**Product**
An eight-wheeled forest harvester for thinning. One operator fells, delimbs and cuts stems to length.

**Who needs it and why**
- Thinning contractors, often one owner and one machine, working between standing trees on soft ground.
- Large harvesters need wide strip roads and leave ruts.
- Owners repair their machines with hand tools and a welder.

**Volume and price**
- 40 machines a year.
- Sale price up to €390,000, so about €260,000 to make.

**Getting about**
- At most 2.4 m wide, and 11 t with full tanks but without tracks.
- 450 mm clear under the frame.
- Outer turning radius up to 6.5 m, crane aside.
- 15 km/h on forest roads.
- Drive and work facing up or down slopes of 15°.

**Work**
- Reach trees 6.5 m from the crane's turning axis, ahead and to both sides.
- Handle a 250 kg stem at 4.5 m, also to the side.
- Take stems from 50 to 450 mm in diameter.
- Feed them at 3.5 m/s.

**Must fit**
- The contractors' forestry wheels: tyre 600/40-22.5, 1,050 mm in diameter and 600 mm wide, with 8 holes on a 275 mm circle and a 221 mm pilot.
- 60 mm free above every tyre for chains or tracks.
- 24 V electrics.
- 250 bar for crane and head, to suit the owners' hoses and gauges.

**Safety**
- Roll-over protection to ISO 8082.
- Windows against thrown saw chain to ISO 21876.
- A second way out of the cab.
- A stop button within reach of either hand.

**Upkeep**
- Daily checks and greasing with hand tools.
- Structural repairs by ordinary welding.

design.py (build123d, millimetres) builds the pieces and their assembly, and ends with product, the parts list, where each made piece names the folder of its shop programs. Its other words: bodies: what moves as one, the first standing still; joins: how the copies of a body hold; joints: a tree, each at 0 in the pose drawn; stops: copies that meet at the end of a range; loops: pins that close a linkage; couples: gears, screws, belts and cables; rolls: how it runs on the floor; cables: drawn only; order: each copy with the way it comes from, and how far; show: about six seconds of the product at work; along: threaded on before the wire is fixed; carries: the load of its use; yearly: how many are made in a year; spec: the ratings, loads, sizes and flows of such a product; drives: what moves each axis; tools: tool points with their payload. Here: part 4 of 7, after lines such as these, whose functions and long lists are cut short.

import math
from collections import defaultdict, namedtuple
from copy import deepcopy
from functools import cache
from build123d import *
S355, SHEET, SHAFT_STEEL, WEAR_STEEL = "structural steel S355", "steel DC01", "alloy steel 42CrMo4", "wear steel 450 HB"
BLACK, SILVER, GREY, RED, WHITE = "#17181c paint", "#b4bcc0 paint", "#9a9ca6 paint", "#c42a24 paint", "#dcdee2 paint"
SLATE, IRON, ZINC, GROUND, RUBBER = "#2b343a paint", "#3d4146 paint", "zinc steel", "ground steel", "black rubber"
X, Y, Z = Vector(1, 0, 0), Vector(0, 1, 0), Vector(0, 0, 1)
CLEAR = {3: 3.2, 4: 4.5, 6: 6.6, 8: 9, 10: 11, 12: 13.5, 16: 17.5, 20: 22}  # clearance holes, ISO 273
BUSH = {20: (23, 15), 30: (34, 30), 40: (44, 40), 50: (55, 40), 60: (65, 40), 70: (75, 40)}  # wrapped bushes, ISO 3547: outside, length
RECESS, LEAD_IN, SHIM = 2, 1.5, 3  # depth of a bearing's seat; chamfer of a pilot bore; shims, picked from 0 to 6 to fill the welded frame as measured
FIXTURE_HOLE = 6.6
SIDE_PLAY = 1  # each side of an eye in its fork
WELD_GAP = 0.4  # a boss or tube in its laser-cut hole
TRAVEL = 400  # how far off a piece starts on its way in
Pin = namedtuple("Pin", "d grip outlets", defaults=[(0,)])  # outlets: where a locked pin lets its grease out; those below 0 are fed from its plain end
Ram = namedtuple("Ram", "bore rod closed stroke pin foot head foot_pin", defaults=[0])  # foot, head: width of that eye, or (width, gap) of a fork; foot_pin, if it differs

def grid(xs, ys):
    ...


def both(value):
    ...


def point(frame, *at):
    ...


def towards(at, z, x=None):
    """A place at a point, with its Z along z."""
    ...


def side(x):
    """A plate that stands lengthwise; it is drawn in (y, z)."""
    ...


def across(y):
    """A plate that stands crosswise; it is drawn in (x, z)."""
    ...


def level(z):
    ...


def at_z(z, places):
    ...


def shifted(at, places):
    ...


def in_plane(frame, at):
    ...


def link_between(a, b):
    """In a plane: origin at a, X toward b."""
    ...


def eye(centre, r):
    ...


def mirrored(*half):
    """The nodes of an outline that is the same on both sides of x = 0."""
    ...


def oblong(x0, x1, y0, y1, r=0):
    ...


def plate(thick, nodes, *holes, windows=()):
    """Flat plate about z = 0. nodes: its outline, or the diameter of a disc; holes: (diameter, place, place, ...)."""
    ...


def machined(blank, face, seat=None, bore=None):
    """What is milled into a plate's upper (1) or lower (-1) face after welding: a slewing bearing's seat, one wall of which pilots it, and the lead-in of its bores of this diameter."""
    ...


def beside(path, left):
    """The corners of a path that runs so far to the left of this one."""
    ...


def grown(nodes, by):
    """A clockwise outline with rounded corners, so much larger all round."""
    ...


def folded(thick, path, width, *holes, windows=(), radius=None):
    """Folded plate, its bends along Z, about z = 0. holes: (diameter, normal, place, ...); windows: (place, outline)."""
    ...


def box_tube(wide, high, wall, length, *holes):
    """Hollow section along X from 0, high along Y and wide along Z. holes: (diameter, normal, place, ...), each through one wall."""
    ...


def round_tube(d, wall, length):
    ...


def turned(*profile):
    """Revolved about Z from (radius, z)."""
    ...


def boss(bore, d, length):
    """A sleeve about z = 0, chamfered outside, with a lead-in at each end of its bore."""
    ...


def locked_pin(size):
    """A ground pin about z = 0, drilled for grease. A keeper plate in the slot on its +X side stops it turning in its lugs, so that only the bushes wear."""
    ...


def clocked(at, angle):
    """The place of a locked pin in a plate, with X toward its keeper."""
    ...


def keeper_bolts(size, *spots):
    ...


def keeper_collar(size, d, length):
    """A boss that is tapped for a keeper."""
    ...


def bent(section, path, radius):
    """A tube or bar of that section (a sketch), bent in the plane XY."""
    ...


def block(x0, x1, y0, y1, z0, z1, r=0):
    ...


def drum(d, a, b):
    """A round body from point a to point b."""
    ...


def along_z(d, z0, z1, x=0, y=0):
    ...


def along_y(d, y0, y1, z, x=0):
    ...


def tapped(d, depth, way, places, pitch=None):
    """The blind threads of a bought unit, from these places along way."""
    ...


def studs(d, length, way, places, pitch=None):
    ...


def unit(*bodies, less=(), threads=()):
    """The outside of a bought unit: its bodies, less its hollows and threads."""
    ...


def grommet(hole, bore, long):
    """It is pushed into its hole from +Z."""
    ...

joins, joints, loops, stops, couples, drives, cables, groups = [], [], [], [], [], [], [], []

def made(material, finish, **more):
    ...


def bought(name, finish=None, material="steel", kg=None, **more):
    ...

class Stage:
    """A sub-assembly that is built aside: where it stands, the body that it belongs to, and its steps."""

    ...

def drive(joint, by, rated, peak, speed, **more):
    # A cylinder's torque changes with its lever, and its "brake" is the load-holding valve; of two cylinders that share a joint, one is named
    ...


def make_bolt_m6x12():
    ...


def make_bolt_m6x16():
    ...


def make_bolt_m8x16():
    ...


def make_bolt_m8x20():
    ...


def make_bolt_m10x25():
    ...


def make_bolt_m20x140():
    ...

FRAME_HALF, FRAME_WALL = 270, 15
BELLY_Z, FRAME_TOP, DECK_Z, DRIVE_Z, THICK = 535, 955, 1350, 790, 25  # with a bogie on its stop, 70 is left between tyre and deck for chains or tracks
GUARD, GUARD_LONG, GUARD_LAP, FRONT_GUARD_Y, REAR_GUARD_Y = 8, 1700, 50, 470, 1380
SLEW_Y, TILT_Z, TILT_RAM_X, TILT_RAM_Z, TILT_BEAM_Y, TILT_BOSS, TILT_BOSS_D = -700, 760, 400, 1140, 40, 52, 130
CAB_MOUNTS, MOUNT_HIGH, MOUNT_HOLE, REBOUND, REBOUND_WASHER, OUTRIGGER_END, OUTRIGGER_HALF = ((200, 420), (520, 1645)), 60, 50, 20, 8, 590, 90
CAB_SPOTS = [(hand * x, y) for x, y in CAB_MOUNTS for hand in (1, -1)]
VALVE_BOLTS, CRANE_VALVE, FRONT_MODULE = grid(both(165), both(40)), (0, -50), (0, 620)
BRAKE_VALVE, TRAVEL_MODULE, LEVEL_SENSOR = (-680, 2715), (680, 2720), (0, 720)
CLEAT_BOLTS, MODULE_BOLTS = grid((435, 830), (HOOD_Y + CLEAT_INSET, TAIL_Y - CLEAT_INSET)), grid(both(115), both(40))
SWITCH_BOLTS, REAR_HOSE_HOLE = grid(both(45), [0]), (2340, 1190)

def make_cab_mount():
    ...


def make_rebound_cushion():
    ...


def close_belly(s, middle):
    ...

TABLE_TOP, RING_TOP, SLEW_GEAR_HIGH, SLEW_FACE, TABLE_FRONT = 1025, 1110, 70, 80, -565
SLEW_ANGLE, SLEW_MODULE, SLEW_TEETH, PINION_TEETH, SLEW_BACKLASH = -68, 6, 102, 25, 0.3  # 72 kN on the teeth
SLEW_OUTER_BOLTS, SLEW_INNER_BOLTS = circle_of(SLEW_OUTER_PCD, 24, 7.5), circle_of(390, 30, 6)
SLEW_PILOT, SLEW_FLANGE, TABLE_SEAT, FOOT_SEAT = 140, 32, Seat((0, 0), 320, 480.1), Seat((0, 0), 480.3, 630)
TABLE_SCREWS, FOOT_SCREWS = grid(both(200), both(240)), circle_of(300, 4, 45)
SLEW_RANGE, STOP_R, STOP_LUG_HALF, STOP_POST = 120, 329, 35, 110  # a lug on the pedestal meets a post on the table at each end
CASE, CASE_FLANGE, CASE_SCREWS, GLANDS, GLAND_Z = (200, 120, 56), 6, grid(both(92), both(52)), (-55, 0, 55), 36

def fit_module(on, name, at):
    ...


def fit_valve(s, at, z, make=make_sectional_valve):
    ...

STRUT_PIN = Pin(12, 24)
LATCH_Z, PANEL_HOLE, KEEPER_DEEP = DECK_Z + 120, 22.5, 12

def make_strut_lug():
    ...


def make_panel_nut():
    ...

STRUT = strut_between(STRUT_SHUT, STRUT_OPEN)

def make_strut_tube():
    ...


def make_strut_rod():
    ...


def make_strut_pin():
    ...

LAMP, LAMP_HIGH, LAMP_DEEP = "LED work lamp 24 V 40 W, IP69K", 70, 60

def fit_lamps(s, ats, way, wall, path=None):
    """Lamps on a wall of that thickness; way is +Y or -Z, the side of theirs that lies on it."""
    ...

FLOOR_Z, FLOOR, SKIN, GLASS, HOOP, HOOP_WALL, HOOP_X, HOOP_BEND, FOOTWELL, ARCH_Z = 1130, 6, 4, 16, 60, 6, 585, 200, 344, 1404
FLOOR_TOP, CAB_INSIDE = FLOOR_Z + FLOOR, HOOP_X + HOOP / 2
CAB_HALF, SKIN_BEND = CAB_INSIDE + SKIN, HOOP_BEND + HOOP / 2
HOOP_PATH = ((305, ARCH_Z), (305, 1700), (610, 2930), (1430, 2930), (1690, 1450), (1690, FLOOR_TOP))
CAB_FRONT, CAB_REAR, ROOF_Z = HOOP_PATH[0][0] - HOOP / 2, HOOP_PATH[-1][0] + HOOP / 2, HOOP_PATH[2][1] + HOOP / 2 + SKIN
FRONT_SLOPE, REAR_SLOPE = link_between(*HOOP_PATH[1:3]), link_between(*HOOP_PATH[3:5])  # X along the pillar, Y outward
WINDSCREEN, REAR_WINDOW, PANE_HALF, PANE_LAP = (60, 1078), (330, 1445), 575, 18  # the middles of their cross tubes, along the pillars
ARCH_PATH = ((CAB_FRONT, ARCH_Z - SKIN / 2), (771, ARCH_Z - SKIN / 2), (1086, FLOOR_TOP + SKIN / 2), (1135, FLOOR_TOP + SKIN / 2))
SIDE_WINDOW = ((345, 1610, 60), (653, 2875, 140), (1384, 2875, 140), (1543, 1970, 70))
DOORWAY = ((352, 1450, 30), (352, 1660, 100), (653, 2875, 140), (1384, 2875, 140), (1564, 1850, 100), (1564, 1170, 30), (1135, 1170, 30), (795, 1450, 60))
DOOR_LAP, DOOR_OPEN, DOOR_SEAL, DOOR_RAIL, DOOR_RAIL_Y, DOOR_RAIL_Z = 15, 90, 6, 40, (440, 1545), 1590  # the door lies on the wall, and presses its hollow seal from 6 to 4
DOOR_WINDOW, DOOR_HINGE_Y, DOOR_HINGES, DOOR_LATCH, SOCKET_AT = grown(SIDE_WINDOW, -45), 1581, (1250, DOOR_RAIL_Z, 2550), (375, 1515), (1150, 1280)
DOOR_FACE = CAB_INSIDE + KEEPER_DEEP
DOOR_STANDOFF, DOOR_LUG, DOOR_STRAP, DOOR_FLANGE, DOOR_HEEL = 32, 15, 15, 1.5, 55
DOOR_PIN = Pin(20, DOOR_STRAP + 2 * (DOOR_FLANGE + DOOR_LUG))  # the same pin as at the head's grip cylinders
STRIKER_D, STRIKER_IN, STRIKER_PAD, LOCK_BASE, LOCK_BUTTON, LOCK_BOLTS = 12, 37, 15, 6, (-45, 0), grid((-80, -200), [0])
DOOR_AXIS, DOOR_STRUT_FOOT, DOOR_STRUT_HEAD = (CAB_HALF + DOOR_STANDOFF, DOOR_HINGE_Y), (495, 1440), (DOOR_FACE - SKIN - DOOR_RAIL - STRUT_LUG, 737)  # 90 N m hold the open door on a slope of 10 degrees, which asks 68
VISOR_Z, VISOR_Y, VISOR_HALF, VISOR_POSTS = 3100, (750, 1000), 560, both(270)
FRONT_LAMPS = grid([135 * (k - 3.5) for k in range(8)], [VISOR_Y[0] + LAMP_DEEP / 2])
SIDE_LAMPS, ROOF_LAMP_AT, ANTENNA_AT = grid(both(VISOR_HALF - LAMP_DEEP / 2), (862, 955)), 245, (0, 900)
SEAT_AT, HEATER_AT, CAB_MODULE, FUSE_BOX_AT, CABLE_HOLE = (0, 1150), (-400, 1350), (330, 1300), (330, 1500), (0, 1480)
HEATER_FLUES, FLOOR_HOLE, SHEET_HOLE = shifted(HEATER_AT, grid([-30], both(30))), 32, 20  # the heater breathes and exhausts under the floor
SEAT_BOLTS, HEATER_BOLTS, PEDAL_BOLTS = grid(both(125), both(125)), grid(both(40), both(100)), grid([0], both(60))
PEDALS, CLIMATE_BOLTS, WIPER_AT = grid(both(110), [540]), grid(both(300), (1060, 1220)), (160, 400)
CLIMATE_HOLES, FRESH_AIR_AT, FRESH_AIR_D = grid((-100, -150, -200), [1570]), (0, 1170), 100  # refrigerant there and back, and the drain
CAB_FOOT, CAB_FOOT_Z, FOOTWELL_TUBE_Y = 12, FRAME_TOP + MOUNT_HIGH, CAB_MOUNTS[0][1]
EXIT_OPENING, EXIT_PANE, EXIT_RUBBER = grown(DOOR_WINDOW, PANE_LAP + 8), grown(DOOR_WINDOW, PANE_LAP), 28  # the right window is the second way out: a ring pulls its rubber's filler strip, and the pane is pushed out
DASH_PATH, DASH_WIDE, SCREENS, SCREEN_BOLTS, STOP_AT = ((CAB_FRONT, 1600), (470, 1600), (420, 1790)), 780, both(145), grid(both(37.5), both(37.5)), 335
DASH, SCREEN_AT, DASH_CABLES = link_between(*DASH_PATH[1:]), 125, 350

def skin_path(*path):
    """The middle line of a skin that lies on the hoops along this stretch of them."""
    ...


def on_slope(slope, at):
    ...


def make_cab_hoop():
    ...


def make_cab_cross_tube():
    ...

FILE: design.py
@made(S355, BLACK)
def make_cab_floor():
    step = ARCH_PATH[2][0]
    return plate(FLOOR, mirrored((FOOTWELL, CAB_FRONT), (FOOTWELL, step), (CAB_HALF, step), (CAB_HALF, CAB_REAR)), (FLOOR_HOLE, CABLE_HOLE, *CLIMATE_HOLES), (26, *HEATER_FLUES), (7, HEATER_AT), (CLEAR[10], *shifted(SEAT_AT, SEAT_BOLTS)),
                 (CLEAR[8], *shifted(HEATER_AT, HEATER_BOLTS), *[at for pedal in PEDALS for at in shifted(pedal, PEDAL_BOLTS)]), (6, *shifted(CAB_MODULE, MODULE_BOLTS), *shifted(FUSE_BOX_AT, MODULE_BOLTS)))


@made(S355, BLACK)
def make_cab_foot():
    low = CAB_FOOT_Z + CAB_FOOT / 2
    return folded(CAB_FOOT, mirrored((85, FLOOR_Z), (85, low)), 100, (CLEAR[20], Y, (0, low, 0)))


@made(S355, BLACK)
def make_cab_foot_block():
    return plate(THICK, oblong(-40, 40, -40, 40, 5), (20, (0, 0)))


@made(S355, BLACK)
def make_footwell_tube():  # it takes the front feet's load to the arch walls
    return box_tube(HOOP, HOOP, HOOP_WALL, 2 * (FOOTWELL - SKIN))


@made(S355, BLACK)
def make_wheel_arch():
    return folded(SKIN, ARCH_PATH, CAB_HALF + GLASS - FOOTWELL)


@made(S355, BLACK)
def make_arch_wall():
    return plate(SKIN, ((CAB_FRONT, FLOOR_TOP), (ARCH_PATH[2][0] + 4, FLOOR_TOP), (ARCH_PATH[1][0] + 1, ARCH_Z), (CAB_FRONT, ARCH_Z)))


def cab_side(opening, *holes):
    _, *corners, foot = beside(HOOP_PATH, HOOP / 2)
    arch = beside(ARCH_PATH, SKIN / 2 + 1)
    return plate(SKIN, (*[(*at, SKIN_BEND) for at in corners], foot, (arch[-1][0] + 1, FLOOR_TOP), (arch[-1][0] + 1, arch[-1][1]), *arch[2::-1]), *holes, windows=[opening])


@made(S355, SILVER)
def make_cab_right_side():
    return cab_side(EXIT_OPENING, (PANEL_HOLE, SOCKET_AT))


@made(S355, SILVER)
def make_cab_left_side():
    return cab_side(DOORWAY)


@made(S355, SILVER)
def make_door():
    button, *bolts = [(DOOR_LATCH[0] - x, DOOR_LATCH[1]) for x, _ in (LOCK_BUTTON, *LOCK_BOLTS)]
    return plate(SKIN, grown(DOORWAY, DOOR_LAP), (PANEL_HOLE, button), (CLEAR[8], *bolts), windows=[DOOR_WINDOW])


@bought(f"self-adhesive door seal, hollow D section of EPDM sponge 12 x {DOOR_SEAL}, 25 N/m when pressed to 4", "black rubber", "foam")
def make_door_seal():  # drawn solid
    return plate(DOOR_SEAL, grown(DOORWAY, DOOR_LAP - 1), windows=[grown(DOORWAY, DOOR_LAP - 13)])


@made(S355, SILVER)
def make_door_rail():
    return box_tube(DOOR_RAIL, DOOR_RAIL, 3, DOOR_RAIL_Y[1] - DOOR_RAIL_Y[0])


DOOR_PULL_PATH, DOOR_PULL_D, DOOR_PULL_BEND = ((470, 0), (470, 70), (690, 70), (690, 0)), 16, 32  # inside, next to the latch


@made("mild steel S235", BLACK)
def make_door_pull():
    return bent(Face(Wire.make_circle(DOOR_PULL_D / 2)), DOOR_PULL_PATH, DOOR_PULL_BEND)


# A door hinge is drawn about its pin, X outward and Y rearward. The lugs reach the rear pillar, and the middle strap lies over the door's rail.
# At 90 degrees the straps' heels meet the wall between the lugs: 500 N at the door's edge bends the middle one with 150 MPa.


@made(S355, SILVER)
def make_door_lug():
    return plate(DOOR_LUG, (eye((0, 0), 20), (12 - DOOR_STANDOFF, 110, 5), (-DOOR_STANDOFF, 110), (-DOOR_STANDOFF, 15)), (DOOR_PIN.d, (0, 0)))


@made(S355, SILVER)
def make_door_strap():
    skin, long = DOOR_FACE - DOOR_AXIS[0], 160
    heel = (24, -10, 20), (DOOR_HEEL, 5, 8), (DOOR_HEEL, DOOR_STANDOFF, 3), (DOOR_HEEL - 15, DOOR_STANDOFF, 10)
    return plate(DOOR_STRAP, ((skin, -4), (skin, -long), (skin + 12, -long, 5), *heel, eye((0, 0), 23)), (BUSH[DOOR_PIN.d][0], (0, 0)))


@bought(f"flanged bush 20 x 23 x {DOOR_STRAP + DOOR_FLANGE}, flange 30 x {DOOR_FLANGE}, bronze lined with PTFE, runs dry", "bronze", "phosphor bronze")
def make_door_bush():  # its flange carries the door's weight
    bore, outside = DOOR_PIN.d / 2, BUSH[DOOR_PIN.d][0] / 2
    return turned((bore, -DOOR_STRAP), (outside, -DOOR_STRAP), (outside, 0), (15, 0), (15, DOOR_FLANGE), (bore, DOOR_FLANGE))


@made(S355, BLACK)
def make_door_strut_bracket():
    post = HOOP_X - HOOP / 2
    return plate(5, ((post, 1646), (post, 1685), (465, 1685, 20), eye(DOOR_STRUT_FOOT, 15), (530, 1646, 6)), (STRUT_PIN.d, DOOR_STRUT_FOOT))


# The door's lock is drawn from the door's outer face over its claw, X forward and Z outward. The claw turns about the striker, and the pawl isn't drawn
DOOR_LOCK = "rotary slam lock for cab doors, two stages, 9 kN shut and 4.5 kN on its safety catch, with inside release lever"
HANDLE_THREADS = tapped(8, 14, Z, at_z(0, LOCK_BOLTS))


def round_striker(d, half):
    return drum(d, *[(x, 0, -STRIKER_IN) for x in both(half)])


@bought(DOOR_LOCK, ZINC, kg=0.9)
def make_door_lock():
    return unit(block(-215, 13, -40, 40, -SKIN - LOCK_BASE, -SKIN), block(-60, 13, -40, 40, -62, -SKIN, 3), block(-140, -55, -34, -18, -52, -44, 2),
                less=[block(-14, 13, -7, 7, -62, 7 - STRIKER_IN), round_striker(36.2, 4.1), *[along_z(CLEAR[8], -SKIN - LOCK_BASE, 0, *at) for at in LOCK_BOLTS]])


@bought(DOOR_LOCK, GROUND)
def make_door_lock_claw():
    r = STRIKER_D / 2 + 0.1
    return unit(round_striker(36, 4), less=[round_striker(2 * r, 4), block(-4, 4, 0, 20, -STRIKER_IN - r, r - STRIKER_IN)])


@bought("cab door handle with lockable push button", "black plastic", "PA6-GF30", threads=HANDLE_THREADS)
def make_door_handle():
    (button, _), (front, _), (back, _) = LOCK_BUTTON, *LOCK_BOLTS
    return unit(along_z(40, 0, 50, button), along_z(22, -SKIN, 58, button), block(front - 12, button, -13, 13, 0, 50, 3), block(back, button, -13, 13, 36, 50, 3), block(back - 12, back + 12, -13, 13, 0, 50, 3),
                threads=HANDLE_THREADS)


@bought(f"door striker {STRIKER_D} on a weld-on base", SILVER)
def make_door_striker():
    return unit(block(-18, 18, -30, 30, -STRIKER_PAD, 0), along_z(STRIKER_D, 0, 37))


@made(S355, SILVER)
def make_cab_front():
    face = across(CAB_FRONT - SKIN / 2)
    return folded(SKIN, skin_path((HOOP_PATH[0][0], FLOOR_Z), HOOP_PATH[1], on_slope(FRONT_SLOPE, WINDSCREEN[0] - 4)), 2 * CAB_HALF,
                  windows=[(side(0).inverse() * face, oblong(hand * FOOTWELL, hand * (CAB_HALF + 5), FLOOR_Z - 5, ARCH_Z - SKIN)) for hand in (1, -1)])


@made(S355, SILVER)
def make_cab_back():
    return folded(SKIN, skin_path(on_slope(REAR_SLOPE, REAR_WINDOW[1] + 4), HOOP_PATH[4], (HOOP_PATH[5][0], FLOOR_Z)), 2 * CAB_HALF)


@made(S355, SILVER)
def make_cab_roof():
    lamps = [point(REAR_SLOPE, ROOF_LAMP_AT, (HOOP + SKIN) / 2, x) for x, _ in FRONT_LAMPS]
    return folded(SKIN, skin_path(on_slope(FRONT_SLOPE, WINDSCREEN[1] + 4), *HOOP_PATH[2:4], on_slope(REAR_SLOPE, REAR_WINDOW[0] - 4)), 2 * CAB_HALF,
                  (CLEAR[8], Y, *[(y, ROOF_Z - SKIN / 2, x) for x, y in CLIMATE_BOLTS]), (CLEAR[8], point(REAR_SLOPE, Y) - REAR_SLOPE.position, *lamps),
                  (SHEET_HOLE, Y, (ANTENNA_AT[1] - 60, ROOF_Z - SKIN / 2, 0)), (FRESH_AIR_D, Y, (FRESH_AIR_AT[1], ROOF_Z - SKIN / 2, 0)))


@made(S355, BLACK)
def make_lamp_visor():
    return plate(5, oblong(*both(VISOR_HALF), *VISOR_Y, 15), (CLEAR[8], *FRONT_LAMPS, *SIDE_LAMPS, ANTENNA_AT))


@made(S355, BLACK)
def make_visor_post():
    y0, y1 = VISOR_Y
    return plate(6, ((y0 + 40, ROOF_Z), (y1 + 40, ROOF_Z), (y1 - 15, VISOR_Z - 5), (y0 + 15, VISOR_Z - 5)), (SHEET_HOLE, (y0 + LAMP_DEEP + 4, VISOR_Z - 5 - LAMP_HIGH / 2)))


HANDRAIL_PATH, HANDRAIL_D, HANDRAIL_WALL, HANDRAIL_BEND = ((420, HOOP / 2), (420, 135), (1250, 135), (1250, HOOP / 2)), 30, 3, 60


@made("mild steel S235", BLACK)
def make_handrail():
    return bent(Face(Wire.make_circle(HANDRAIL_D / 2), [Wire.make_circle(HANDRAIL_D / 2 - HANDRAIL_WALL)]), HANDRAIL_PATH, HANDRAIL_BEND)


STEP_Y, STEP_Z = (1230, 1480), 760


@made(S355, BLACK)
def make_step_hanger():
    return plate(8, ((535, FLOOR_Z), (535, STEP_Z - 25, 15), (760, STEP_Z - 25, 10), (760, STEP_Z + 15, 10), (605, STEP_Z + 70, 60), (605, FLOOR_Z)))


@made(S355, BLACK)
def make_step_tread():
    return plate(5, oblong(560, 750, STEP_Y[0] + 4, STEP_Y[1] - 4), (30, *grid((605, 655, 705), range(STEP_Y[0] + 50, STEP_Y[1], 50))))


@made(S355, BLACK)
def make_dash():
    normal = point(DASH, Y) - DASH.position
    return folded(SKIN, DASH_PATH, DASH_WIDE, (CLEAR[6], normal, *[point(DASH, SCREEN_AT + up, 0, x + off) for x in SCREENS for up, off in SCREEN_BOLTS]),
                  (PANEL_HOLE, normal, point(DASH, SCREEN_AT, 0, STOP_AT)), (SHEET_HOLE, Y, *[(DASH_CABLES, DASH_PATH[0][1], x) for x in both(STOP_AT)]))


def pane(name):
    return bought(f"{name}: laminated safety glass 2 x 8, ISO 21876, cut to shape", "clear", "glass")


@pane("windscreen")
def make_windscreen():
    return plate(GLASS, oblong(*WINDSCREEN, *both(PANE_HALF), 25), (PANEL_HOLE, WIPER_AT))


@pane("rear window")
def make_rear_pane():
    return plate(GLASS, oblong(*REAR_WINDOW, *both(PANE_HALF), 25))


@bought(f"emergency-exit glazing rubber, H section for a {SKIN} wall and a {GLASS} pane, with pull-out filler strip and ring", RUBBER, "rubber EPDM")
def make_exit_window_seal():
    y, z, _ = SIDE_WINDOW[2]
    frame = plate(EXIT_RUBBER, grown(EXIT_OPENING, 15), windows=[grown(EXIT_PANE, -15)])
    return unit(frame, Pos(y - 300, z - 38, EXIT_RUBBER / 2) * round_tube(50, 6, 6), less=[plate(SKIN, grown(EXIT_OPENING, 20), windows=[EXIT_OPENING]), plate(GLASS, EXIT_PANE)])


@pane("door and side window")
def make_door_pane():
    return plate(GLASS, EXIT_PANE)


# The cab's equipment
SEAT, SEAT_THREADS = "air-sprung seat 24 V with seat switch and two CAN joystick armrests", tapped(10, 22, Z, at_z(0, SEAT_BOLTS))


@bought(SEAT, "#2a2a2e fabric", "foam", 48, threads=SEAT_THREADS)
def make_seat():
    lean = Pos(0, 150, 470) * Rot(-10, 0, 0)
    return unit(block(-160, 160, -160, 160, 0, 370, 10), block(-250, 250, -300, 200, 350, 490, 30), lean * block(-240, 240, -20, 100, 0, 600, 35), lean * block(-130, 130, -10, 85, 560, 780, 25),
                threads=SEAT_THREADS)


ARMRESTS, ARMREST_STOP = both(280), (0, -405, 690)
ARMREST_THREAD = tapped(22, 12, -Z, [ARMREST_STOP])


@bought(SEAT, "#3a3c40 plastic", "ABS", 6, threads=ARMREST_THREAD)
def make_joystick_armrest():
    _, stop, top = ARMREST_STOP
    return unit(block(-30, 30, 40, 140, 400, 640), block(-65, 65, stop - 40, 170, 620, top, 15), drum(26, (0, -300, 680), (0, -310, 760)), block(-25, 25, -345, -280, 745, 850, 14),
                *[along_z(14, 685, 694, x, y) for x, y in grid((-30, 0, 30), (-220, -190, -160))], less=[along_z(19, top - 48, top, 0, stop)], threads=ARMREST_THREAD)


SCREEN_THREADS = tapped(6, 12, Z, at_z(0, SCREEN_BOLTS))


@bought("touch screen 10 inch, 24 V, with CAN master controller", "black plastic", "ABS", 1.8, threads=SCREEN_THREADS)
def make_screen():
    return unit(block(-90, 90, -135, 135, 0, 42, 6), less=[block(-72, 72, -115, 115, 40.5, 42)], threads=SCREEN_THREADS)


STOP_THREAD = studs(22, 12, -Z, [(0, 0, 0)])


@bought("emergency stop button 40, two break contacts 24 V 10 A, M22 x 1.5", "#c42a24 plastic", "PA6", threads=STOP_THREAD)
def make_stop_button():
    return unit(turned((0, 0), (16, 0), (16, 10), (11, 10), (11, 20), (20, 20), (20, 34, 8), (0, 34)), along_z(18, -45, -12), threads=STOP_THREAD)


@bought("24 V service socket with cap, M22 x 1.5", "black plastic", "PA6", threads=STOP_THREAD)
def make_service_socket():
    return unit(turned((0, 0), (26, 0), (26, 14, 5), (0, 14)), along_z(18, -45, -12), threads=STOP_THREAD)


@bought("power distribution unit 24 V 80 A, CAN, with twelve solid-state fuses and switches", "black plastic", "PA6", 1.2)
def make_fuse_box():
    return unit(block(-128, 128, -52, 52, 0, CASE_FLANGE), block(-100, 100, -60, 60, 0, 55, 4), less=[along_z(CLEAR[6], 0, CASE_FLANGE, *at) for at in MODULE_BOLTS])


@bought("two-axis inclination sensor, CAN, 24 V, IP69K", "black plastic", "PBT-GF30", 0.2)
def make_level_sensor():
    return unit(block(-55, 55, -22, 22, 0, CASE_FLANGE), block(-32, 32, -22, 22, 0, 32, 3), less=[along_z(CLEAR[6], 0, CASE_FLANGE, *at) for at in SWITCH_BOLTS])


@bought(f"push-in sealing grommet for a {SHEET_HOLE} hole, IP67", RUBBER, "rubber EPDM")
def make_sheet_grommet():  # its membrane closes round the cable
    return grommet(SHEET_HOLE, 12, 8)


@bought(f"push-in sealing grommet for a {FLOOR_HOLE} hole, IP67", RUBBER, "rubber EPDM")
def make_floor_grommet():
    return grommet(FLOOR_HOLE, 20, 8)


PEDAL_THREADS, HEATER_THREADS = tapped(8, 16, Z, at_z(0, PEDAL_BOLTS)), tapped(8, 16, Z, at_z(0, HEATER_BOLTS))


@bought("electronic floor pedal, CAN, 24 V", "black plastic", "PA6", 1.1, threads=PEDAL_THREADS)
def make_pedal():
    return unit(block(-35, 35, -85, 85, 0, 30, 4), Pos(0, 70, 25) * Rot(-25, 0, 0) * block(-45, 45, -230, 10, 0, 14, 3), along_z(40, 20, 75, 0, -35), threads=PEDAL_THREADS)


@bought("diesel cab heater 24 V 2 kW with overheat cut-out, dosing pump and floor gasket", "black plastic", "PA6", 3, threads=HEATER_THREADS)
def make_cab_heater():
    return unit(block(-60, 60, -135, 135, 0, 125, 10), along_y(75, -165, 165, 65), threads=HEATER_THREADS)


CLIMATE_THREADS = tapped(8, 16, -Z, at_z(ROOF_Z - SKIN, CLIMATE_BOLTS))


@bought("roof evaporator 4 kW for R134a, with 24 V 300 W blower, expansion valve, fresh-air inlet and four vents", "#3a3c40 plastic", "ABS", 16, threads=CLIMATE_THREADS)
def make_climate_unit():
    low = ROOF_Z - SKIN - 75
    return unit(block(-380, 380, 960, 1255, low, ROOF_Z - SKIN, 12), threads=CLIMATE_THREADS,
                less=[*[along_z(70, low, low + 20, x, 1020) for x in (-270, -90, 90, 270)], block(-280, 280, 1000, 1200, low + 15, low + 45), along_z(FRESH_AIR_D + 2, low + 20, ROOF_Z, *FRESH_AIR_AT)])


@bought(f"push-in roof air inlet {FRESH_AIR_D}, with rain cap, dust filter and seal", "black plastic", "PP", 0.4)
def make_fresh_air_inlet():
    r = FRESH_AIR_D / 2
    cap = turned((r - 4, -15), (r - 1, -15), (r, -12), (r, 0), (85, 0), (85, 22), (100, 22), (100, 38, 14), (0, 38), (0, 30), (r - 4, 30))
    return unit(cap, less=[Rot(0, 0, angle) * block(-90, 90, -12, 12, 8, 20) for angle in range(0, 180, 45)])

@bought("satellite and phone antenna", "black plastic", "ASA", 0.5, threads=tapped(8, 16, Z, [(0, 0, 0)]))
def make_antenna():
    return unit(turned((0, 0), (22, 0), (22, 45), (60, 55), (60, 100, 35), (0, 100)), threads=tapped(8, 16, Z, [(0, 0, 0)]))


# The wiper is drawn from the glass's inner face, Z outward.
WIPER, WIPER_TOP = "wiper motor 24 V 50 W with worm gear and park switch, M22 x 1.5", GLASS + 20
WIPER_THREAD, WIPER_SPINDLE = studs(22, GLASS + 8, Z, [(0, 0, 0)]), tapped(6, 14, -Z, [(0, 0, WIPER_TOP - 0.2)])


@bought(WIPER, "black plastic", "zinc", 1.4, threads=WIPER_THREAD)
def make_wiper_motor():
    return unit(block(-35, 35, -45, 150, -65, 0, 8), less=[along_z(12.2, -30, GLASS + 8), along_z(30.4, -30.2, -19.8)], threads=WIPER_THREAD)


@bought(WIPER, GROUND, threads=WIPER_SPINDLE)
def make_wiper_spindle():
    return unit(along_z(30, -30, -20), along_z(12, -20, WIPER_TOP - 8), block(-4, 4, -4, 4, WIPER_TOP - 8, WIPER_TOP - 0.2), threads=WIPER_SPINDLE)


@bought("wiper arm with 600 blade", BLACK, "stainless steel 304")
def make_wiper_arm():
    return unit(along_z(26, WIPER_TOP - 8, WIPER_TOP), block(-5, 5, 0, 580, WIPER_TOP - 5, WIPER_TOP), block(-3, 3, 280, 880, GLASS + 0.3, WIPER_TOP - 4),
                less=[block(-4.03, 4.03, -4.03, 4.03, WIPER_TOP - 8, WIPER_TOP)])


def weld_cab(s):
    floor = s.put(make_cab_floor, level(FLOOR_Z + FLOOR / 2))
    for x, y in CAB_SPOTS:
        s.put(make_cab_foot_block, Pos(x, y, CAB_FOOT_Z + CAB_FOOT + THICK / 2), Y, weld=s.put(make_cab_foot, Pos(x, 0, 0) * across(y), -Z, weld=floor))
    s.put(make_step_tread, level(STEP_Z), X, weld=s.put_all(make_step_hanger, [across(y) for y in STEP_Y], -Z, weld=floor))
    walls, arches, hoops = [], [], []
    for hand in (1, -1):
        walls.append(s.put(make_arch_wall, side(hand * (FOOTWELL - SKIN / 2)), weld=floor))
        arches.append(s.put(make_wheel_arch, side(hand * (FOOTWELL + CAB_HALF + GLASS) / 2), weld=[floor, walls[-1]]))
        hoops.append(s.put(make_cab_hoop, side(hand * HOOP_X), weld=[floor, arches[-1]]))
    s.put(make_footwell_tube, Pos(SKIN - FOOTWELL, FOOTWELL_TUBE_Y, FLOOR_TOP + HOOP / 2), weld=[floor, *walls])
    for (y, z), way, seats in ((HOOP_PATH[0], -Y, arches), (HOOP_PATH[-1], Y, [floor])):  # between the hoops' feet, so that they are a closed frame
        s.put(make_cab_cross_tube, Pos(HOOP / 2 - HOOP_X, y, z + HOOP / 2), way, weld=[*hoops, *seats])
    front, rear = s.within(side(0) * FRONT_SLOPE), s.within(side(0) * REAR_SLOPE)
    tubes = [slope.put_all(make_cab_cross_tube, [Pos(at, 0, HOOP_X - HOOP / 2) * Rot(0, 90, 0) for at in ends], Y, weld=hoops) for slope, ends in ((front, WINDSCREEN), (rear, REAR_WINDOW))]
    nose = s.put(make_cab_front, side(0), -Y, weld=[floor, *hoops])
    dash = s.put(make_dash, side(0), [Y * 1800], weld=nose)
    s.put_all(make_door_strut_bracket, [level(DOOR_RAIL_Z + z) for z in both((STRUT_PIN.grip - 5) / 2)], [-X * 100, Y * 400], weld=hoops[0])
    s.put(make_cab_back, side(0), Y, weld=[floor, *hoops])
    right = s.put(make_cab_right_side, side(SKIN / 2 - CAB_HALF), -X, weld=[floor, hoops[1]])
    sill = s.put(make_cab_left_side, side(CAB_HALF - SKIN / 2), X, weld=[floor, hoops[0]])
    for z, up in zip(DOOR_HINGES, (Z, Z, -Z)):  # the pillar leans forward, and so do the top lugs
        s.lugs(make_door_lug, (*DOOR_AXIS, z), up, X, DOOR_PIN.grip - 2 * (DOOR_LUG + SIDE_PLAY), DOOR_LUG, sill)
    striker = towards((DOOR_FACE - STRIKER_IN, CAB_FRONT + HOOP + STRIKER_PAD, DOOR_LATCH[1]), Y, X)
    s.put(make_door_striker, striker, [Y * 100, X * TRAVEL], weld=hoops[0])
    roof = s.put(make_cab_roof, side(0), weld=hoops)
    posts = s.put_all(make_visor_post, [side(x) for x in VISOR_POSTS], weld=roof)
    s.put(make_lamp_visor, level(VISOR_Z - 2.5), weld=posts)
    for hand, hoop in zip((1, -1), hoops):
        rear.put(make_handrail, level(hand * (HOOP_X + 8)), Y, weld=hoop)
    s.put_all(make_floor_grommet, [Pos(*at, FLOOR_Z) * Rot(180, 0, 0) for at in (CABLE_HOLE, *CLIMATE_HOLES)], -Z, press=floor)
    s.put(make_fresh_air_inlet, Pos(*FRESH_AIR_AT, ROOF_Z), press=roof)
    s.put(make_sheet_grommet, Pos(0, ANTENNA_AT[1] - 60, ROOF_Z), [Z * 20, -Y * 400], press=roof)
    s.put_all(make_sheet_grommet, [Pos(x, DASH_CABLES, DASH_PATH[0][1] + SKIN / 2) for x in both(STOP_AT)], [Z * 260, Y * 120, Z * 500, -Y * 900], press=dash)
    for x, post in zip(VISOR_POSTS, posts):
        s.put(make_sheet_grommet, towards((x + 3, VISOR_Y[0] + LAMP_DEEP + 4, VISOR_Z - 5 - LAMP_HIGH / 2), X), [X * 20, -Y * 400], press=post)
    return front, rear, hoops, tubes, right, sill


def equip_cab(s, rear):
    for make, at, holes in ((make_cab_heater, HEATER_AT, HEATER_BOLTS), *[(make_pedal, at, PEDAL_BOLTS) for at in PEDALS]):
        s.put(make, Pos(*at, FLOOR_TOP), [Z * 700, Y * 900] if make is make_cab_heater else [Y * 120, Z * 850, -Y * 900])
        s.bolts(make_bolt_m8x16, at_z(FLOOR_Z, shifted(at, holes)), -Z)
    seat = Pos(*SEAT_AT, FLOOR_TOP)
    s.step([s.copy(make_seat, seat), *[s.copy(make_joystick_armrest, seat * Pos(x, 0, 0)) for x in ARMRESTS]], [Z * 410, Y * 1200])
    s.put_all(make_stop_button, [seat * Pos(x, 0, 0) * Pos(*ARMREST_STOP) for x in ARMRESTS], [Z * 200, -Y * 900])
    s.bolts(make_bolt_m10x25, at_z(FLOOR_Z, shifted(SEAT_AT, SEAT_BOLTS)), -Z)
    dash = s.within(side(0) * DASH * towards((SCREEN_AT, -SKIN / 2, 0), -Y, X))
    for x in SCREENS:
        dash.put(make_screen, Pos(0, x, 0), [Z * 100, X * 400, -Z * 600])
        dash.bolts(make_bolt_m6x12, at_z(-SKIN, shifted((0, x), SCREEN_BOLTS)), -Z, path=[-Z * 20, X * 400, -Z * 500])
    dash.put(make_stop_button, Pos(0, STOP_AT, 0), [Z * 100, X * 400, -Z * 600])
    dash.bolts(make_panel_nut, [(0, STOP_AT, -SKIN)], -Z, path=[-Z * 50, X * 400, -Z * 500])
    s.put(make_climate_unit, way=[-Z * 400, -Y * 1200])
    s.bolts(make_bolt_m8x16, at_z(ROOF_Z, CLIMATE_BOLTS), Z)
    s.put(make_service_socket, towards((-CAB_HALF, *SOCKET_AT), -X), -X)
    s.bolts(make_panel_nut, [(-CAB_INSIDE, *SOCKET_AT)], X, path=[X * 60, Z * 1000, -X * 400])
    s.put(make_antenna, Pos(*ANTENNA_AT, VISOR_Z))
    s.bolts(make_bolt_m8x16, [(*ANTENNA_AT, VISOR_Z - 5)], -Z, path=[-Z * 25, Y * 600])
    under = VISOR_Z - 5 - LAMP_HIGH / 2
    fit_lamps(s, [*[towards((*at, under), -Y, X) for at in FRONT_LAMPS], *[towards((x, y, under), X * x, Y * x) for x, y in SIDE_LAMPS]], Y, 5)
    fit_lamps(rear, [towards((ROOF_LAMP_AT, HOOP / 2 + SKIN + LAMP_DEEP / 2, x), Y, -Z) for x, _ in FRONT_LAMPS], -Z, SKIN, [-Z * 100, -Y * 600, Z * 900])


def fit_windscreen(front, seats):
    s = Stage("windscreen", front.frame * towards((0, HOOP / 2, 0), Y, X), front.body)
    s.put(make_windscreen, level(GLASS / 2), glue=seats)
    wiper = s.within(Pos(*WIPER_AT) * Rot(0, 0, 180))
    motor = wiper.step([wiper.copy(make_wiper_motor), wiper.copy(make_wiper_spindle, body="wiper")], -Z)
    wiper.bolts(make_panel_nut, [(0, 0, GLASS)], Z)
    wiper.put(make_wiper_arm, body="wiper")
    wiper.bolts(make_bolt_m6x12, [(0, 0, WIPER_TOP)], Z, "wiper")
    wiper.joint("wiper", s.body, "wiper", (0, 0, 0), Z, (0, 100))
    drive("wiper", motor, 12, 25, 240)
    front.fit(s, Y)


def hang_door(cab, sill):
    s = Stage("door", cab.frame)
    skin, inside, high = s.put(make_door, side(DOOR_FACE - SKIN / 2)), DOOR_FACE - SKIN, DOOR_RAIL_Z
    rail = s.put(make_door_rail, towards((inside - DOOR_RAIL / 2, DOOR_RAIL_Y[0], high), Z, Y), -X, weld=skin)
    foot, head = (*DOOR_STRUT_FOOT, high), (*DOOR_STRUT_HEAD, high)
    s.lugs(make_strut_lug, head, Z, -X, STRUT.head, 5, rail)
    s.put(make_door_pull, towards((inside - DOOR_RAIL, 0, high), Z, Y), -X, weld=rail)
    hinges = [Pos(*DOOR_AXIS, z) for z in DOOR_HINGES]
    straps = s.put_all(make_door_strap, hinges, X, weld=skin)
    for at, strap in zip(hinges, straps):
        s.put(make_door_bush, at * Rot(180, 0, 0) * level(DOOR_STRAP / 2), [-Z * 30, X * TRAVEL], press=strap)
    s.put(make_door_pane, side(DOOR_FACE + GLASS / 2), X, glue=skin)
    seal = s.put(make_door_seal, side(inside - DOOR_SEAL / 2), -X, glue=skin)
    cab.fit(s, [X * 3 - Y * 40, X * TRAVEL])
    for at in hinges:
        cab.pin(make_grip_pin, DOOR_PIN, at.position, Z, out=X * TRAVEL)
    lock, inward = cab.within(towards((DOOR_FACE, *DOOR_LATCH), X, -Y), "door"), [-Z * 140, -X * 110, -Y * 600, X * 1100]
    catch = lock.step([lock.copy(make_door_lock), lock.copy(make_door_lock_claw, body="door latch")], [-X * 40, *inward])
    lock.put(make_door_handle)
    lock.bolts(make_bolt_m8x20, at_z(-SKIN - LOCK_BASE, LOCK_BOLTS), -Z, path=inward)
    lock.joint("door latch", "door", "door latch", (0, 0, -STRIKER_IN), -X, holds_by=catch)
    out = [-X * 50 - Y * 40, Z * 700, -Y * 1500]
    cab.ram("door strut", STRUT, (make_strut_tube, make_strut_rod), (cab.body, foot), ("door", head), Z, out)
    for at, body in ((foot, cab.body), (head, "door")):
        cab.pin(make_strut_pin, STRUT_PIN, at, Z, body, [-X * 120, Z * 700, -Y * 1500])
    cab.joint("door", cab.body, "door", hinges[0].position, Z, (0, DOOR_OPEN), after={"door latch": 90}, holds_by="hand")  # its gas strut holds it open
    stops.extend([{"joint": "door", "at": 0, "between": [seal, sill]}, {"joint": "door", "at": DOOR_OPEN, "between": [straps[1], sill]}])


def mount_cab(machine):
    s = Stage("cab", machine.frame, machine.body)
    front, rear, hoops, tubes, right, sill = weld_cab(s)
    fit_module(s, "cab", Pos(*CAB_MODULE, FLOOR_TOP))
    through_window = [Z * 100, -X * 120 - Y * 100, Z * 700, Y * 900]
    s.put(make_fuse_box, Pos(*FUSE_BOX_AT, FLOOR_TOP), through_window)
    s.bolts(make_bolt_m6x12, at_z(FLOOR_TOP + CASE_FLANGE, shifted(FUSE_BOX_AT, MODULE_BOLTS)), Z, path=through_window)
    equip_cab(s, rear)
    hang_door(s, sill)
    fit_windscreen(front, [*hoops, *tubes[0]])
    rear.put(make_rear_pane, towards((0, (HOOP + GLASS) / 2, 0), Y, X), Y, glue=[*hoops, *tubes[1]])
    window = Stage("exit window", side(SKIN / 2 - CAB_HALF), s.body)
    window.put(make_door_pane)
    window.put(make_exit_window_seal, way="wound", snap=right)
    s.fit(window, -X)
    fit_valve(machine, CRANE_VALVE, FRAME_TOP)
    fit_module(machine, "front", Pos(*FRONT_MODULE, FRAME_TOP))
    machine.put(make_level_sensor, Pos(*LEVEL_SENSOR, FRAME_TOP))
    machine.bolts(make_bolt_m6x16, at_z(FRAME_TOP + CASE_FLANGE, shifted(LEVEL_SENSOR, SWITCH_BOLTS)), Z)
    machine.put_all(make_cab_mount, [Pos(*at, FRAME_TOP) for at in CAB_SPOTS])
    machine.fit(s, Z)
    under = FRAME_TOP - FRAME_WALL
    machine.put_all(make_rebound_cushion, [Pos(*at, under) for at in CAB_SPOTS], [-Z * 600])
    machine.bolts(make_bolt_m20x140, at_z(under - REBOUND - REBOUND_WASHER, CAB_SPOTS), -Z, path=[-Z * 600])
    close_belly(machine, FRONT_GUARD_Y)


# ---------------------------------------------------------------- Crane
# It is drawn in its own plane: X outward from the slew axis, Y the height over the floor, Z along the pins.

ARM_ANGLE, BOOM_ANGLE, EXTENDED = 156, 80, 150
CRANE = Pos(0, SLEW_Y, 0) * Rot(0, 0, SLEW_ANGLE) * towards((0, 0, 0), -X, -Y)

FOOT_PLATE, FOOT_D = 25, 590
FOOT_TOP = RING_TOP - RECESS + FOOT_PLATE
BOOM_PIVOT, LIFT_ANCHOR = (670, 1855), (-320, 1354)  # the anchor's height lets the pedestal's tail slew over the tilt cylinders
PEDESTAL_INSIDE, PEDESTAL_PLATE, COLLAR = 131, 15, 15
ARM_INSIDE, ARM_PLATE = 90, 20
ARM_DRAG_PIN, ARM_RAM_PIN, ARM_TIE = (735, 0), (518, -82), (280, -25)
MAIN_LENGTH, MAIN_WIDE, MAIN_HIGH, MAIN_WALL, MAIN_TUBE = 3460, 150, 250, 6, (170, 3170)
MAIN_RAM_PIN, MAIN_IDLER_PIN = (1210, 310), (3250, 20)
CHEEK, KNEE_PLATE = 12, 15
OUTER_AXIS, OUTER_WIDE, OUTER_HIGH, OUTER_WALL, OUTER_TUBE = 270, 120, 220, 6, (-20, 2930)
OUTER_LINK_PIN, TELESCOPE_FOOT = (-110, OUTER_AXIS), 60
INNER_WIDE, INNER_HIGH, INNER_WALL, INNER_TUBE, TIP = 80, 180, 6, (1000, 3065), 3150  # retracted
DRAG_LENGTH, DRAG_SIZE, KNEE_LINK, KNEE_IDLER_PIN, IDLER_LENGTH = 3100, 100, 705, (400, -30), 450
LINK_BOSS = MAIN_WIDE - 2 * SIDE_PLAY
ARM_RAM_SLEEVE = ARM_INSIDE - LINK_BOSS / 2 - SIDE_PLAY
PAD_GAP = (OUTER_WIDE - INNER_WIDE) / 2 - OUTER_WALL
PAD_SHIM = 2  # picked from 0 to 4 to suit the tubes, and to take up wear
PAD_THICK, PAD_X, PAD_ROWS, COLLAR_LENGTH = PAD_GAP - PAD_SHIM - 0.3, 2860, both(45), 190
REAR_PAD_X, REAR_PAD_D, REAR_PAD_SPIGOT = 40, 55, 25
BAR_Y, BAR_X, BAR_HIGH, HOSE_HANGER_X = 90, (2150, 3010), 40, 880
BUNDLE_D, HANGER_DROP, HANGER_HOLE, HANGER_R, BUNDLE_SLEEVE = 90, 110, 100, 62, 200
HANGERS = (HOSE_HANGER_X, OUTER_AXIS - OUTER_HIGH / 2), (BAR_X[0] + 25, BAR_Y - BAR_HIGH / 2)
MAIN_HANGERS = grid((880, 1700, 2400), [78])  # on the main boom's far side
SADDLE, SADDLE_WIDE, SADDLE_PATH = 5, 60, ((-290, -130), (-190, 0, 200), (180, 0, 400), (340, -45))
PIPE_D, PIPE_WALL = 25, 3  # the telescope's 112 l/min run at 6.6 m/s
PIPE_X, PIPE_ROWS, PIPE_CLAMPS = (680, 2850), (-16, 16, -56, 56), (780, 1650, 2650)
CLAMP_SEAT, CLAMP_HIGH, CLAMP_BOLTS = 12, 40, both(36)
PIPE_Y = MAIN_HIGH / 2 + CLAMP_SEAT + CLAMP_HIGH / 2
PIPE_STAGGER = (35, -35, -35, 35)  # so that a spanner gets at each union

MAIN_PIN = Pin(70, 2 * (PEDESTAL_INSIDE + PEDESTAL_PLATE + COLLAR), (*both(ARM_INSIDE - 15), *both(ARM_INSIDE + 20)))
ANCHOR_PIN = Pin(70, 2 * (PEDESTAL_INSIDE + PEDESTAL_PLATE), ())  # greased through the lift cylinder's eye
ARM_PIN = Pin(50, 2 * (ARM_INSIDE + ARM_PLATE), (21, *both(48)))
RAM_PIN = Pin(60, ARM_PIN.grip, ARM_PIN.outlets)  # the lift and the reach cylinder share it
TIP_PIN, TIP_HEAD = (Pin(d, INNER_WIDE + 2 * CHEEK) for d in (40, 60))  # its shank and its head
PEG_R = 62  # from the tip pin to the bolts that keep the friction discs from turning
KNEE_PIN = Pin(60, MAIN_WIDE + 2 * KNEE_PLATE)
LINK_PIN = Pin(50, MAIN_WIDE + 2 * KNEE_PLATE)
IDLER_PIN = ARM_PIN
MAIN_BOSS = IDLER_PIN.grip - 2 * (SIDE_PLAY + KNEE_PLATE)
TELESCOPE_FOOT_PIN, TELESCOPE_HEAD_PIN = Pin(30, OUTER_WIDE + 2 * CHEEK), Pin(30, INNER_WIDE)
MAIN_LOCK, ANCHOR_LOCK, ARM_LOCKS = clocked(BOOM_PIVOT, 225), clocked(LIFT_ANCHOR, 0), (clocked(ARM_RAM_PIN, 135), clocked(ARM_DRAG_PIN, 180))  # keepers
RAM_LUG_LOCK, KNEE_LOCK, TIP_LOCK = clocked(MAIN_RAM_PIN, -90), clocked((MAIN_LENGTH, 0), 180), clocked((TIP, OUTER_AXIS), 180)
LINK_LOCKS, IDLER_LOCKS = ((clocked((0, 0), 0), clocked((length, 0), 180)) for length in (KNEE_LINK, IDLER_LENGTH))
LIFT_RAM = Ram(110, 56, 863, 555, RAM_PIN.d, 60, 60, ANCHOR_PIN.d)  # pulls 176 kN on a lever of 0.37 to 0.51 m, 0.47 at full reach
REACH_RAM = Ram(100, 50, 800, 480, RAM_PIN.d, LINK_BOSS - 2 * ARM_RAM_SLEEVE, (2 * (ARM_INSIDE - SIDE_PLAY), 62), LINK_PIN.d)  # pulls 147 kN on a lever of 0.35 m drawn in and 0.51 m at full reach; its fork straddles the lift cylinder's eye
TELESCOPE_RAM = Ram(63, 45, 1050, 750, 30, OUTER_WIDE - 2 * (OUTER_WALL + SIDE_PLAY), INNER_WIDE - 2 * (INNER_WALL + SIDE_PLAY))  # pushes 49 kN at 160 bar, and buckles at 170


def knee_linkage(knee, reach=0):
    """At this angle of the outer boom: its place, the knee link's place, and the span that the idler link must have."""
    main = MAIN * Rot(0, 0, -reach)
    outer = main * Pos(MAIN_LENGTH, 0) * Rot(0, 0, knee)
    heel, foot = in_plane(outer, OUTER_LINK_PIN), in_plane(ARM, ARM_DRAG_PIN)
    span = math.dist(heel, foot)
    link = link_between(heel, foot) * Rot(0, 0, -math.degrees(math.acos((KNEE_LINK**2 + span**2 - DRAG_LENGTH**2) / (2 * KNEE_LINK * span))))
    return outer, link, math.dist(in_plane(link, KNEE_IDLER_PIN), in_plane(main, MAIN_IDLER_PIN))


def knee_angle(reach=0):
    """The outer boom's angle on the main boom; it unfolds about twice as fast as the main boom leans."""
    low, high = (2 * reach - 98 + off for off in both(14))
    for _ in range(40):
        middle = (low + high) / 2
        low, high = (low, middle) if (knee_linkage(middle, reach)[2] > IDLER_LENGTH) == (knee_linkage(high, reach)[2] > IDLER_LENGTH) else (middle, high)
    return low


ARM, MAIN = (Pos(*BOOM_PIVOT) * Rot(0, 0, angle) for angle in (ARM_ANGLE, BOOM_ANGLE))
OUTER, KNEE, _ = knee_linkage(knee_angle())
INNER = OUTER * Pos(EXTENDED, 0)
DRAG = link_between(in_plane(ARM, ARM_DRAG_PIN), in_plane(KNEE, (KNEE_LINK, 0)))
IDLER = link_between(in_plane(MAIN, MAIN_IDLER_PIN), in_plane(KNEE, KNEE_IDLER_PIN))


def spacers(stage, make, at, plates, inside, length, way):
    """A sleeve welded inside each of a pair of plates."""
    for hand, wall in zip((1, -1), plates):
        stage.put(make, Pos(*at, hand * (inside - length / 2)), way, weld=wall)


@made(S355, BLACK)
def make_pedestal_foot():
    with BuildPart() as foot:
        with BuildSketch(Plane.XY.offset(-FOOT_PLATE / 2)):
            Circle(FOOT_D / 2)
            Rectangle(STOP_R + 11, 2 * STOP_LUG_HALF, align=(Align.MAX, Align.CENTER))
            Circle(110, mode=Mode.SUBTRACT)
            with Locations(*SLEW_OUTER_BOLTS):
                Circle(8, mode=Mode.SUBTRACT)
            with Locations(*FOOT_SCREWS):
                Circle(FIXTURE_HOLE / 2, mode=Mode.SUBTRACT)
        extrude(amount=FOOT_PLATE)
    return machined(foot.part, -1, FOOT_SEAT)


@made(S355, BLACK)
def make_pedestal_side():
    return plate(PEDESTAL_PLATE, ((-250, FOOT_TOP), (250, FOOT_TOP), (400, 1420, 300), eye(BOOM_PIVOT, 120), (330, 1850, 300), (-270, 1660, 120), eye(LIFT_ANCHOR, 85)),
                 (MAIN_PIN.d, BOOM_PIVOT), (ANCHOR_PIN.d, LIFT_ANCHOR), (10, *keeper_bolts(ANCHOR_PIN, ANCHOR_LOCK)))


@made(S355, BLACK)
def make_pedestal_web():
    return folded(8, ((225, FOOT_TOP), (225, 1190), (360, 1430), (560, 1660)), 2 * PEDESTAL_INSIDE, (120, (240, -135, 0), (292.5, 1310, 0)))


@made(S355, BLACK)
def make_pedestal_gusset():
    face = PEDESTAL_INSIDE + PEDESTAL_PLATE
    return plate(12, ((face, FOOT_TOP), (255, FOOT_TOP), (255, FOOT_TOP + 30), (face + 20, 1600), (face, 1600)))


@made(S355, BLACK)
def make_pedestal_collar():
    return keeper_collar(MAIN_PIN, 140, COLLAR)


ANCHOR_SLEEVE = PEDESTAL_INSIDE - LIFT_RAM.foot / 2 - SIDE_PLAY
ARM_HUB, ARM_HUB_D, ARM_TIE_D = PEDESTAL_INSIDE - SIDE_PLAY - ARM_INSIDE, 120, 101.6
FOOT_BOSS, FOOT_BOSS_D, KNEE_BOSS_D, LINK_BOSS_D = 2 * (ARM_INSIDE - SIDE_PLAY), 120, 100, 85


@made(S355, BLACK)
def make_anchor_sleeve():
    return boss(ANCHOR_PIN.d, 110, ANCHOR_SLEEVE)


@made(S355, BLACK)
def make_arm_plate():
    return plate(ARM_PLATE, (eye((0, 0), 110), eye(ARM_RAM_PIN, 75), eye(ARM_DRAG_PIN, 65), (330, 150, 250)),
                 (ARM_HUB_D + WELD_GAP, (0, 0)), (RAM_PIN.d, ARM_RAM_PIN), (ARM_PIN.d, ARM_DRAG_PIN), (10, *keeper_bolts(RAM_PIN, ARM_LOCKS[0]), *keeper_bolts(ARM_PIN, ARM_LOCKS[1])))


@made(S355, BLACK)
def make_arm_tie():
    return round_tube(ARM_TIE_D, 8, 2 * ARM_INSIDE)


@made(S355, BLACK)
def make_arm_hub():
    return boss(BUSH[70][0], ARM_HUB_D, ARM_HUB)


@made(S355, BLACK)
def make_arm_ram_sleeve():  # at the drag link's foot, and at the reach cylinder's
    return boss(ARM_PIN.d, 90, ARM_RAM_SLEEVE)


@made(S355, BLACK)
def make_main_boom():
    start, end = MAIN_TUBE
    return box_tube(MAIN_WIDE, MAIN_HIGH, MAIN_WALL, end - start)


@made(S355, BLACK)
def make_main_foot_cheek():
    return plate(CHEEK, (eye((0, 0), 105), (480, -105, 60), (680, 0, 30), (480, 105, 60)), (FOOT_BOSS_D + WELD_GAP, (0, 0)))


@made(S355, BLACK)
def make_main_foot_boss():
    return boss(BUSH[70][0], FOOT_BOSS_D, FOOT_BOSS)


@made(S355, BLACK)
def make_main_ram_lug():
    return plate(KNEE_PLATE, ((930, 30, 30), (1620, 30, 30), (1620, 110, 30), eye(MAIN_RAM_PIN, 65), (930, 110, 30)), (LINK_PIN.d, MAIN_RAM_PIN), (10, *keeper_bolts(LINK_PIN, RAM_LUG_LOCK)))


@made(S355, BLACK)
def make_main_knee_cheek():
    return plate(KNEE_PLATE, ((2750, 0, 30), (2930, -105, 60), (3250, -105, 100), eye((MAIN_LENGTH, 0), 72), (3250, 105, 100), (2930, 105, 60)),
                 (KNEE_PIN.d, (MAIN_LENGTH, 0)), (LINK_BOSS_D + WELD_GAP, MAIN_IDLER_PIN), (10, *keeper_bolts(KNEE_PIN, KNEE_LOCK)))


@made(S355, BLACK)
def make_main_idler_boss():
    return boss(BUSH[50][0], LINK_BOSS_D, MAIN_BOSS)


@made(S355, BLACK)
def make_pipe_seat():
    return plate(CLAMP_SEAT, oblong(-20, 20, -60, 60, 5), (8, *grid([0], CLAMP_BOLTS)))


@bought(f"pipe clamp DIN 3015, four-way, for {PIPE_D} mm pipes", "black plastic", "PP")
def make_pipe_clamp():
    bores = [drum(PIPE_D, *[(x, CLAMP_HIGH / 2, z) for x in both(15)]) for z in PIPE_ROWS]
    return unit(block(-15, 15, 0, CLAMP_HIGH, -75, 75, 2), less=[*bores, *[along_y(CLEAR[8], 0, CLAMP_HIGH, z) for z in CLAMP_BOLTS]])


@made("stainless steel 304", "stainless steel")
def make_boom_pipe():  # a cutting-ring union joins each end to its hose
    return round_tube(PIPE_D, PIPE_WALL, PIPE_X[1] - PIPE_X[0])


@made(S355, BLACK)
def make_outer_boom():
    start, end = OUTER_TUBE
    return box_tube(OUTER_WIDE, OUTER_HIGH, OUTER_WALL, end - start,
                    (TELESCOPE_FOOT_PIN.d, Z, *[(TELESCOPE_FOOT - start, 0, z) for z in both(OUTER_WIDE / 2)]),
                    (CLEAR[10], Z, *[(PAD_X - start, y, z) for y in PAD_ROWS for z in both(OUTER_WIDE / 2)]),
                    (CLEAR[10], Y, *[(PAD_X - start, y, 0) for y in both(OUTER_HIGH / 2)]))


@made(S355, BLACK)
def make_outer_cheek():
    return plate(CHEEK, (eye((0, 0), 75), (330, 175, 250), (520, 180, 40), (660, OUTER_AXIS, 25), (520, 362, 40), (-20, 385, 80), eye(OUTER_LINK_PIN, 72)),
                 (KNEE_BOSS_D + WELD_GAP, (0, 0)), (LINK_BOSS_D + WELD_GAP, OUTER_LINK_PIN), (TELESCOPE_FOOT_PIN.d, (TELESCOPE_FOOT, OUTER_AXIS)))


@made(S355, BLACK)
def make_knee_boss():
    return boss(BUSH[60][0], KNEE_BOSS_D, LINK_BOSS)


@made(S355, BLACK)
def make_link_boss():
    return boss(BUSH[50][0], LINK_BOSS_D, LINK_BOSS)


@made(S355, BLACK)
def make_collar_side():
    return plate(8, oblong(OUTER_TUBE[1] - COLLAR_LENGTH, OUTER_TUBE[1], *both(OUTER_HIGH / 2 + 8), 4), (CLEAR[10], *grid([PAD_X], PAD_ROWS)))


@made(S355, BLACK)
def make_collar_strap():
    return plate(8, oblong(OUTER_TUBE[1] - COLLAR_LENGTH, OUTER_TUBE[1], *both(OUTER_WIDE / 2)), (CLEAR[10], (PAD_X, 0)))


@made(S355, BLACK)
def make_hose_hanger():
    return plate(10, mirrored((34, 0), (HANGER_R, 20 - HANGER_DROP, 60), (HANGER_R, -HANGER_DROP - HANGER_R, 45)), (HANGER_HOLE, (0, -HANGER_DROP)))


@made(S355, BLACK)
def make_hose_saddle():
    return folded(SADDLE, SADDLE_PATH, SADDLE_WIDE)


@bought(f"rubber chafing sleeve {BUNDLE_D} x {HANGER_HOLE} x {BUNDLE_SLEEVE}", RUBBER, "rubber NBR")
def make_bundle_sleeve():
    return round_tube(HANGER_HOLE, (HANGER_HOLE - BUNDLE_D) / 2, BUNDLE_SLEEVE)


@bought(f"heavy bolt hose clamp {HANGER_HOLE}, 30 wide", "stainless steel", "stainless steel 304")
def make_bundle_clamp():
    screw = HANGER_HOLE / 2 + 8
    return unit(round_tube(HANGER_HOLE + 4, 2, 30), block(-16, 16, screw - 7, screw + 7, -12, 12, 2), drum(8, (-30, screw, 0), (30, screw, 0)))


def weld_hanger(s, at, on):
    """It hangs along -Y of that place. Gives its eye, with Z along the bundle, and its name."""
    seat = s.within(at * Rot(0, 90, 0))
    return seat.within(Pos(0, -HANGER_DROP)), seat.put(make_hose_hanger, way=-Y, weld=on)


def fit_sleeve(seat, holder):
    sleeve = seat.put(make_bundle_sleeve, way=[Z * BUNDLE_SLEEVE, X * TRAVEL], press=holder)
    for hand in (1, -1):
        seat.put(make_bundle_clamp, level(hand * (BUNDLE_SLEEVE / 2 - 25)), [Z * hand * 50, X * TRAVEL], clamp=sleeve)


@made(S355, BLACK)
def make_inner_boom():
    start, end = INNER_TUBE
    return box_tube(INNER_WIDE, INNER_HIGH, INNER_WALL, end - start,
                    (TELESCOPE_HEAD_PIN.d, Z, *[(TELESCOPE_FOOT + TELESCOPE_RAM.closed - start, 0, z) for z in both(INNER_WIDE / 2)]),
                    (REAR_PAD_SPIGOT, Z, *[(REAR_PAD_X, y, z) for y in PAD_ROWS for z in both(INNER_WIDE / 2)]),
                    (REAR_PAD_SPIGOT, Y, *[(REAR_PAD_X, y, 0) for y in both(INNER_HIGH / 2)]))

@made("acetal (POM)", "white plastic")
def make_rear_wear_pad():  # the outer boom keeps it in its hole
    spigot, r = REAR_PAD_SPIGOT / 2 + 0.04, REAR_PAD_D / 2
    return turned((0, -7), (spigot - 1, -7), (spigot, -6), (spigot, 0), (r, 0), (r, PAD_THICK - 2), (r - 2, PAD_THICK), (0, PAD_THICK))


@made(SHEET, ZINC)
def make_front_pad_shim():  # the rear pads lie on the same
    return plate(PAD_SHIM, 60, (REAR_PAD_SPIGOT + 1, (0, 0)))


PAD_THREAD = tapped(10, 10, -Z, [(0, 0, 0)])


@bought("boom wear pad 80 x 60, PA6, with M10 steel insert", "white plastic", "PA6", threads=PAD_THREAD)
def make_front_wear_pad():
    return unit(block(-40, 40, -30, 30, -PAD_THICK, 0), threads=PAD_THREAD)


def tip_plate(size, *threads):
    start = OUTER_TUBE[1] + 10
    return plate(CHEEK, ((start, BAR_Y - 25, 10), (BAR_X[1] + 15, BAR_Y - 25, 20), (3070, 190, 80), eye((TIP, OUTER_AXIS), 70), (start, OUTER_AXIS + 75, 10)), (size.d, (TIP, OUTER_AXIS)),
                 (10, in_plane(TIP_LOCK, (PEG_R, 0)), *threads))


@made(S355, BLACK)
def make_tip_plate():
    return tip_plate(TIP_HEAD, *keeper_bolts(TIP_HEAD, TIP_LOCK))


@made(S355, BLACK)
def make_tip_brake_plate():
    return tip_plate(TIP_PIN)


@made(S355, BLACK)
def make_hose_bar():  # a socket reaches the lower wear pad's bolt through it
    return box_tube(INNER_WIDE, BAR_HIGH, 3, BAR_X[1] - BAR_X[0], (30, Y, *[(PAD_X - EXTENDED - BAR_X[0], y, 0) for y in both(BAR_HIGH / 2)]))


DRAG_INSET, DRAG_PLATE = 70, 10


@made(S355, BLACK)
def make_drag_link():
    return box_tube(DRAG_SIZE, DRAG_SIZE, 5, DRAG_LENGTH - 2 * DRAG_INSET)


@made(S355, BLACK)
def make_drag_cheek():
    return plate(DRAG_PLATE, (eye((0, 0), 64), (300, -30, 15), (300, 30, 15)), (LINK_BOSS_D + WELD_GAP, (0, 0)))


@made(S355, BLACK)
def make_knee_link():  # the idler bends the pair with 32 kN m, 115 MPa through the boss's hole
    middle = eye(KNEE_IDLER_PIN, 120)
    return plate(KNEE_PLATE, (eye((0, 0), 62), middle, eye((KNEE_LINK, 0), 62), middle), (LINK_PIN.d, (0, 0), (KNEE_LINK, 0)), (LINK_BOSS_D + WELD_GAP, KNEE_IDLER_PIN),
                 (10, *keeper_bolts(LINK_PIN, *LINK_LOCKS)))


@made(S355, BLACK)
def make_idler_link():
    return plate(KNEE_PLATE, (eye((0, 0), 52), eye((IDLER_LENGTH, 0), 52)), (IDLER_PIN.d, (0, 0), (IDLER_LENGTH, 0)), (10, *keeper_bolts(IDLER_PIN, *IDLER_LOCKS)))


@made(S355, BLACK)
def make_idler_tie():
    return round_tube(40, 0, MAIN_BOSS + 2 * SIDE_PLAY)


@made(SHAFT_STEEL, GROUND)
def make_main_pin():
    return locked_pin(MAIN_PIN)
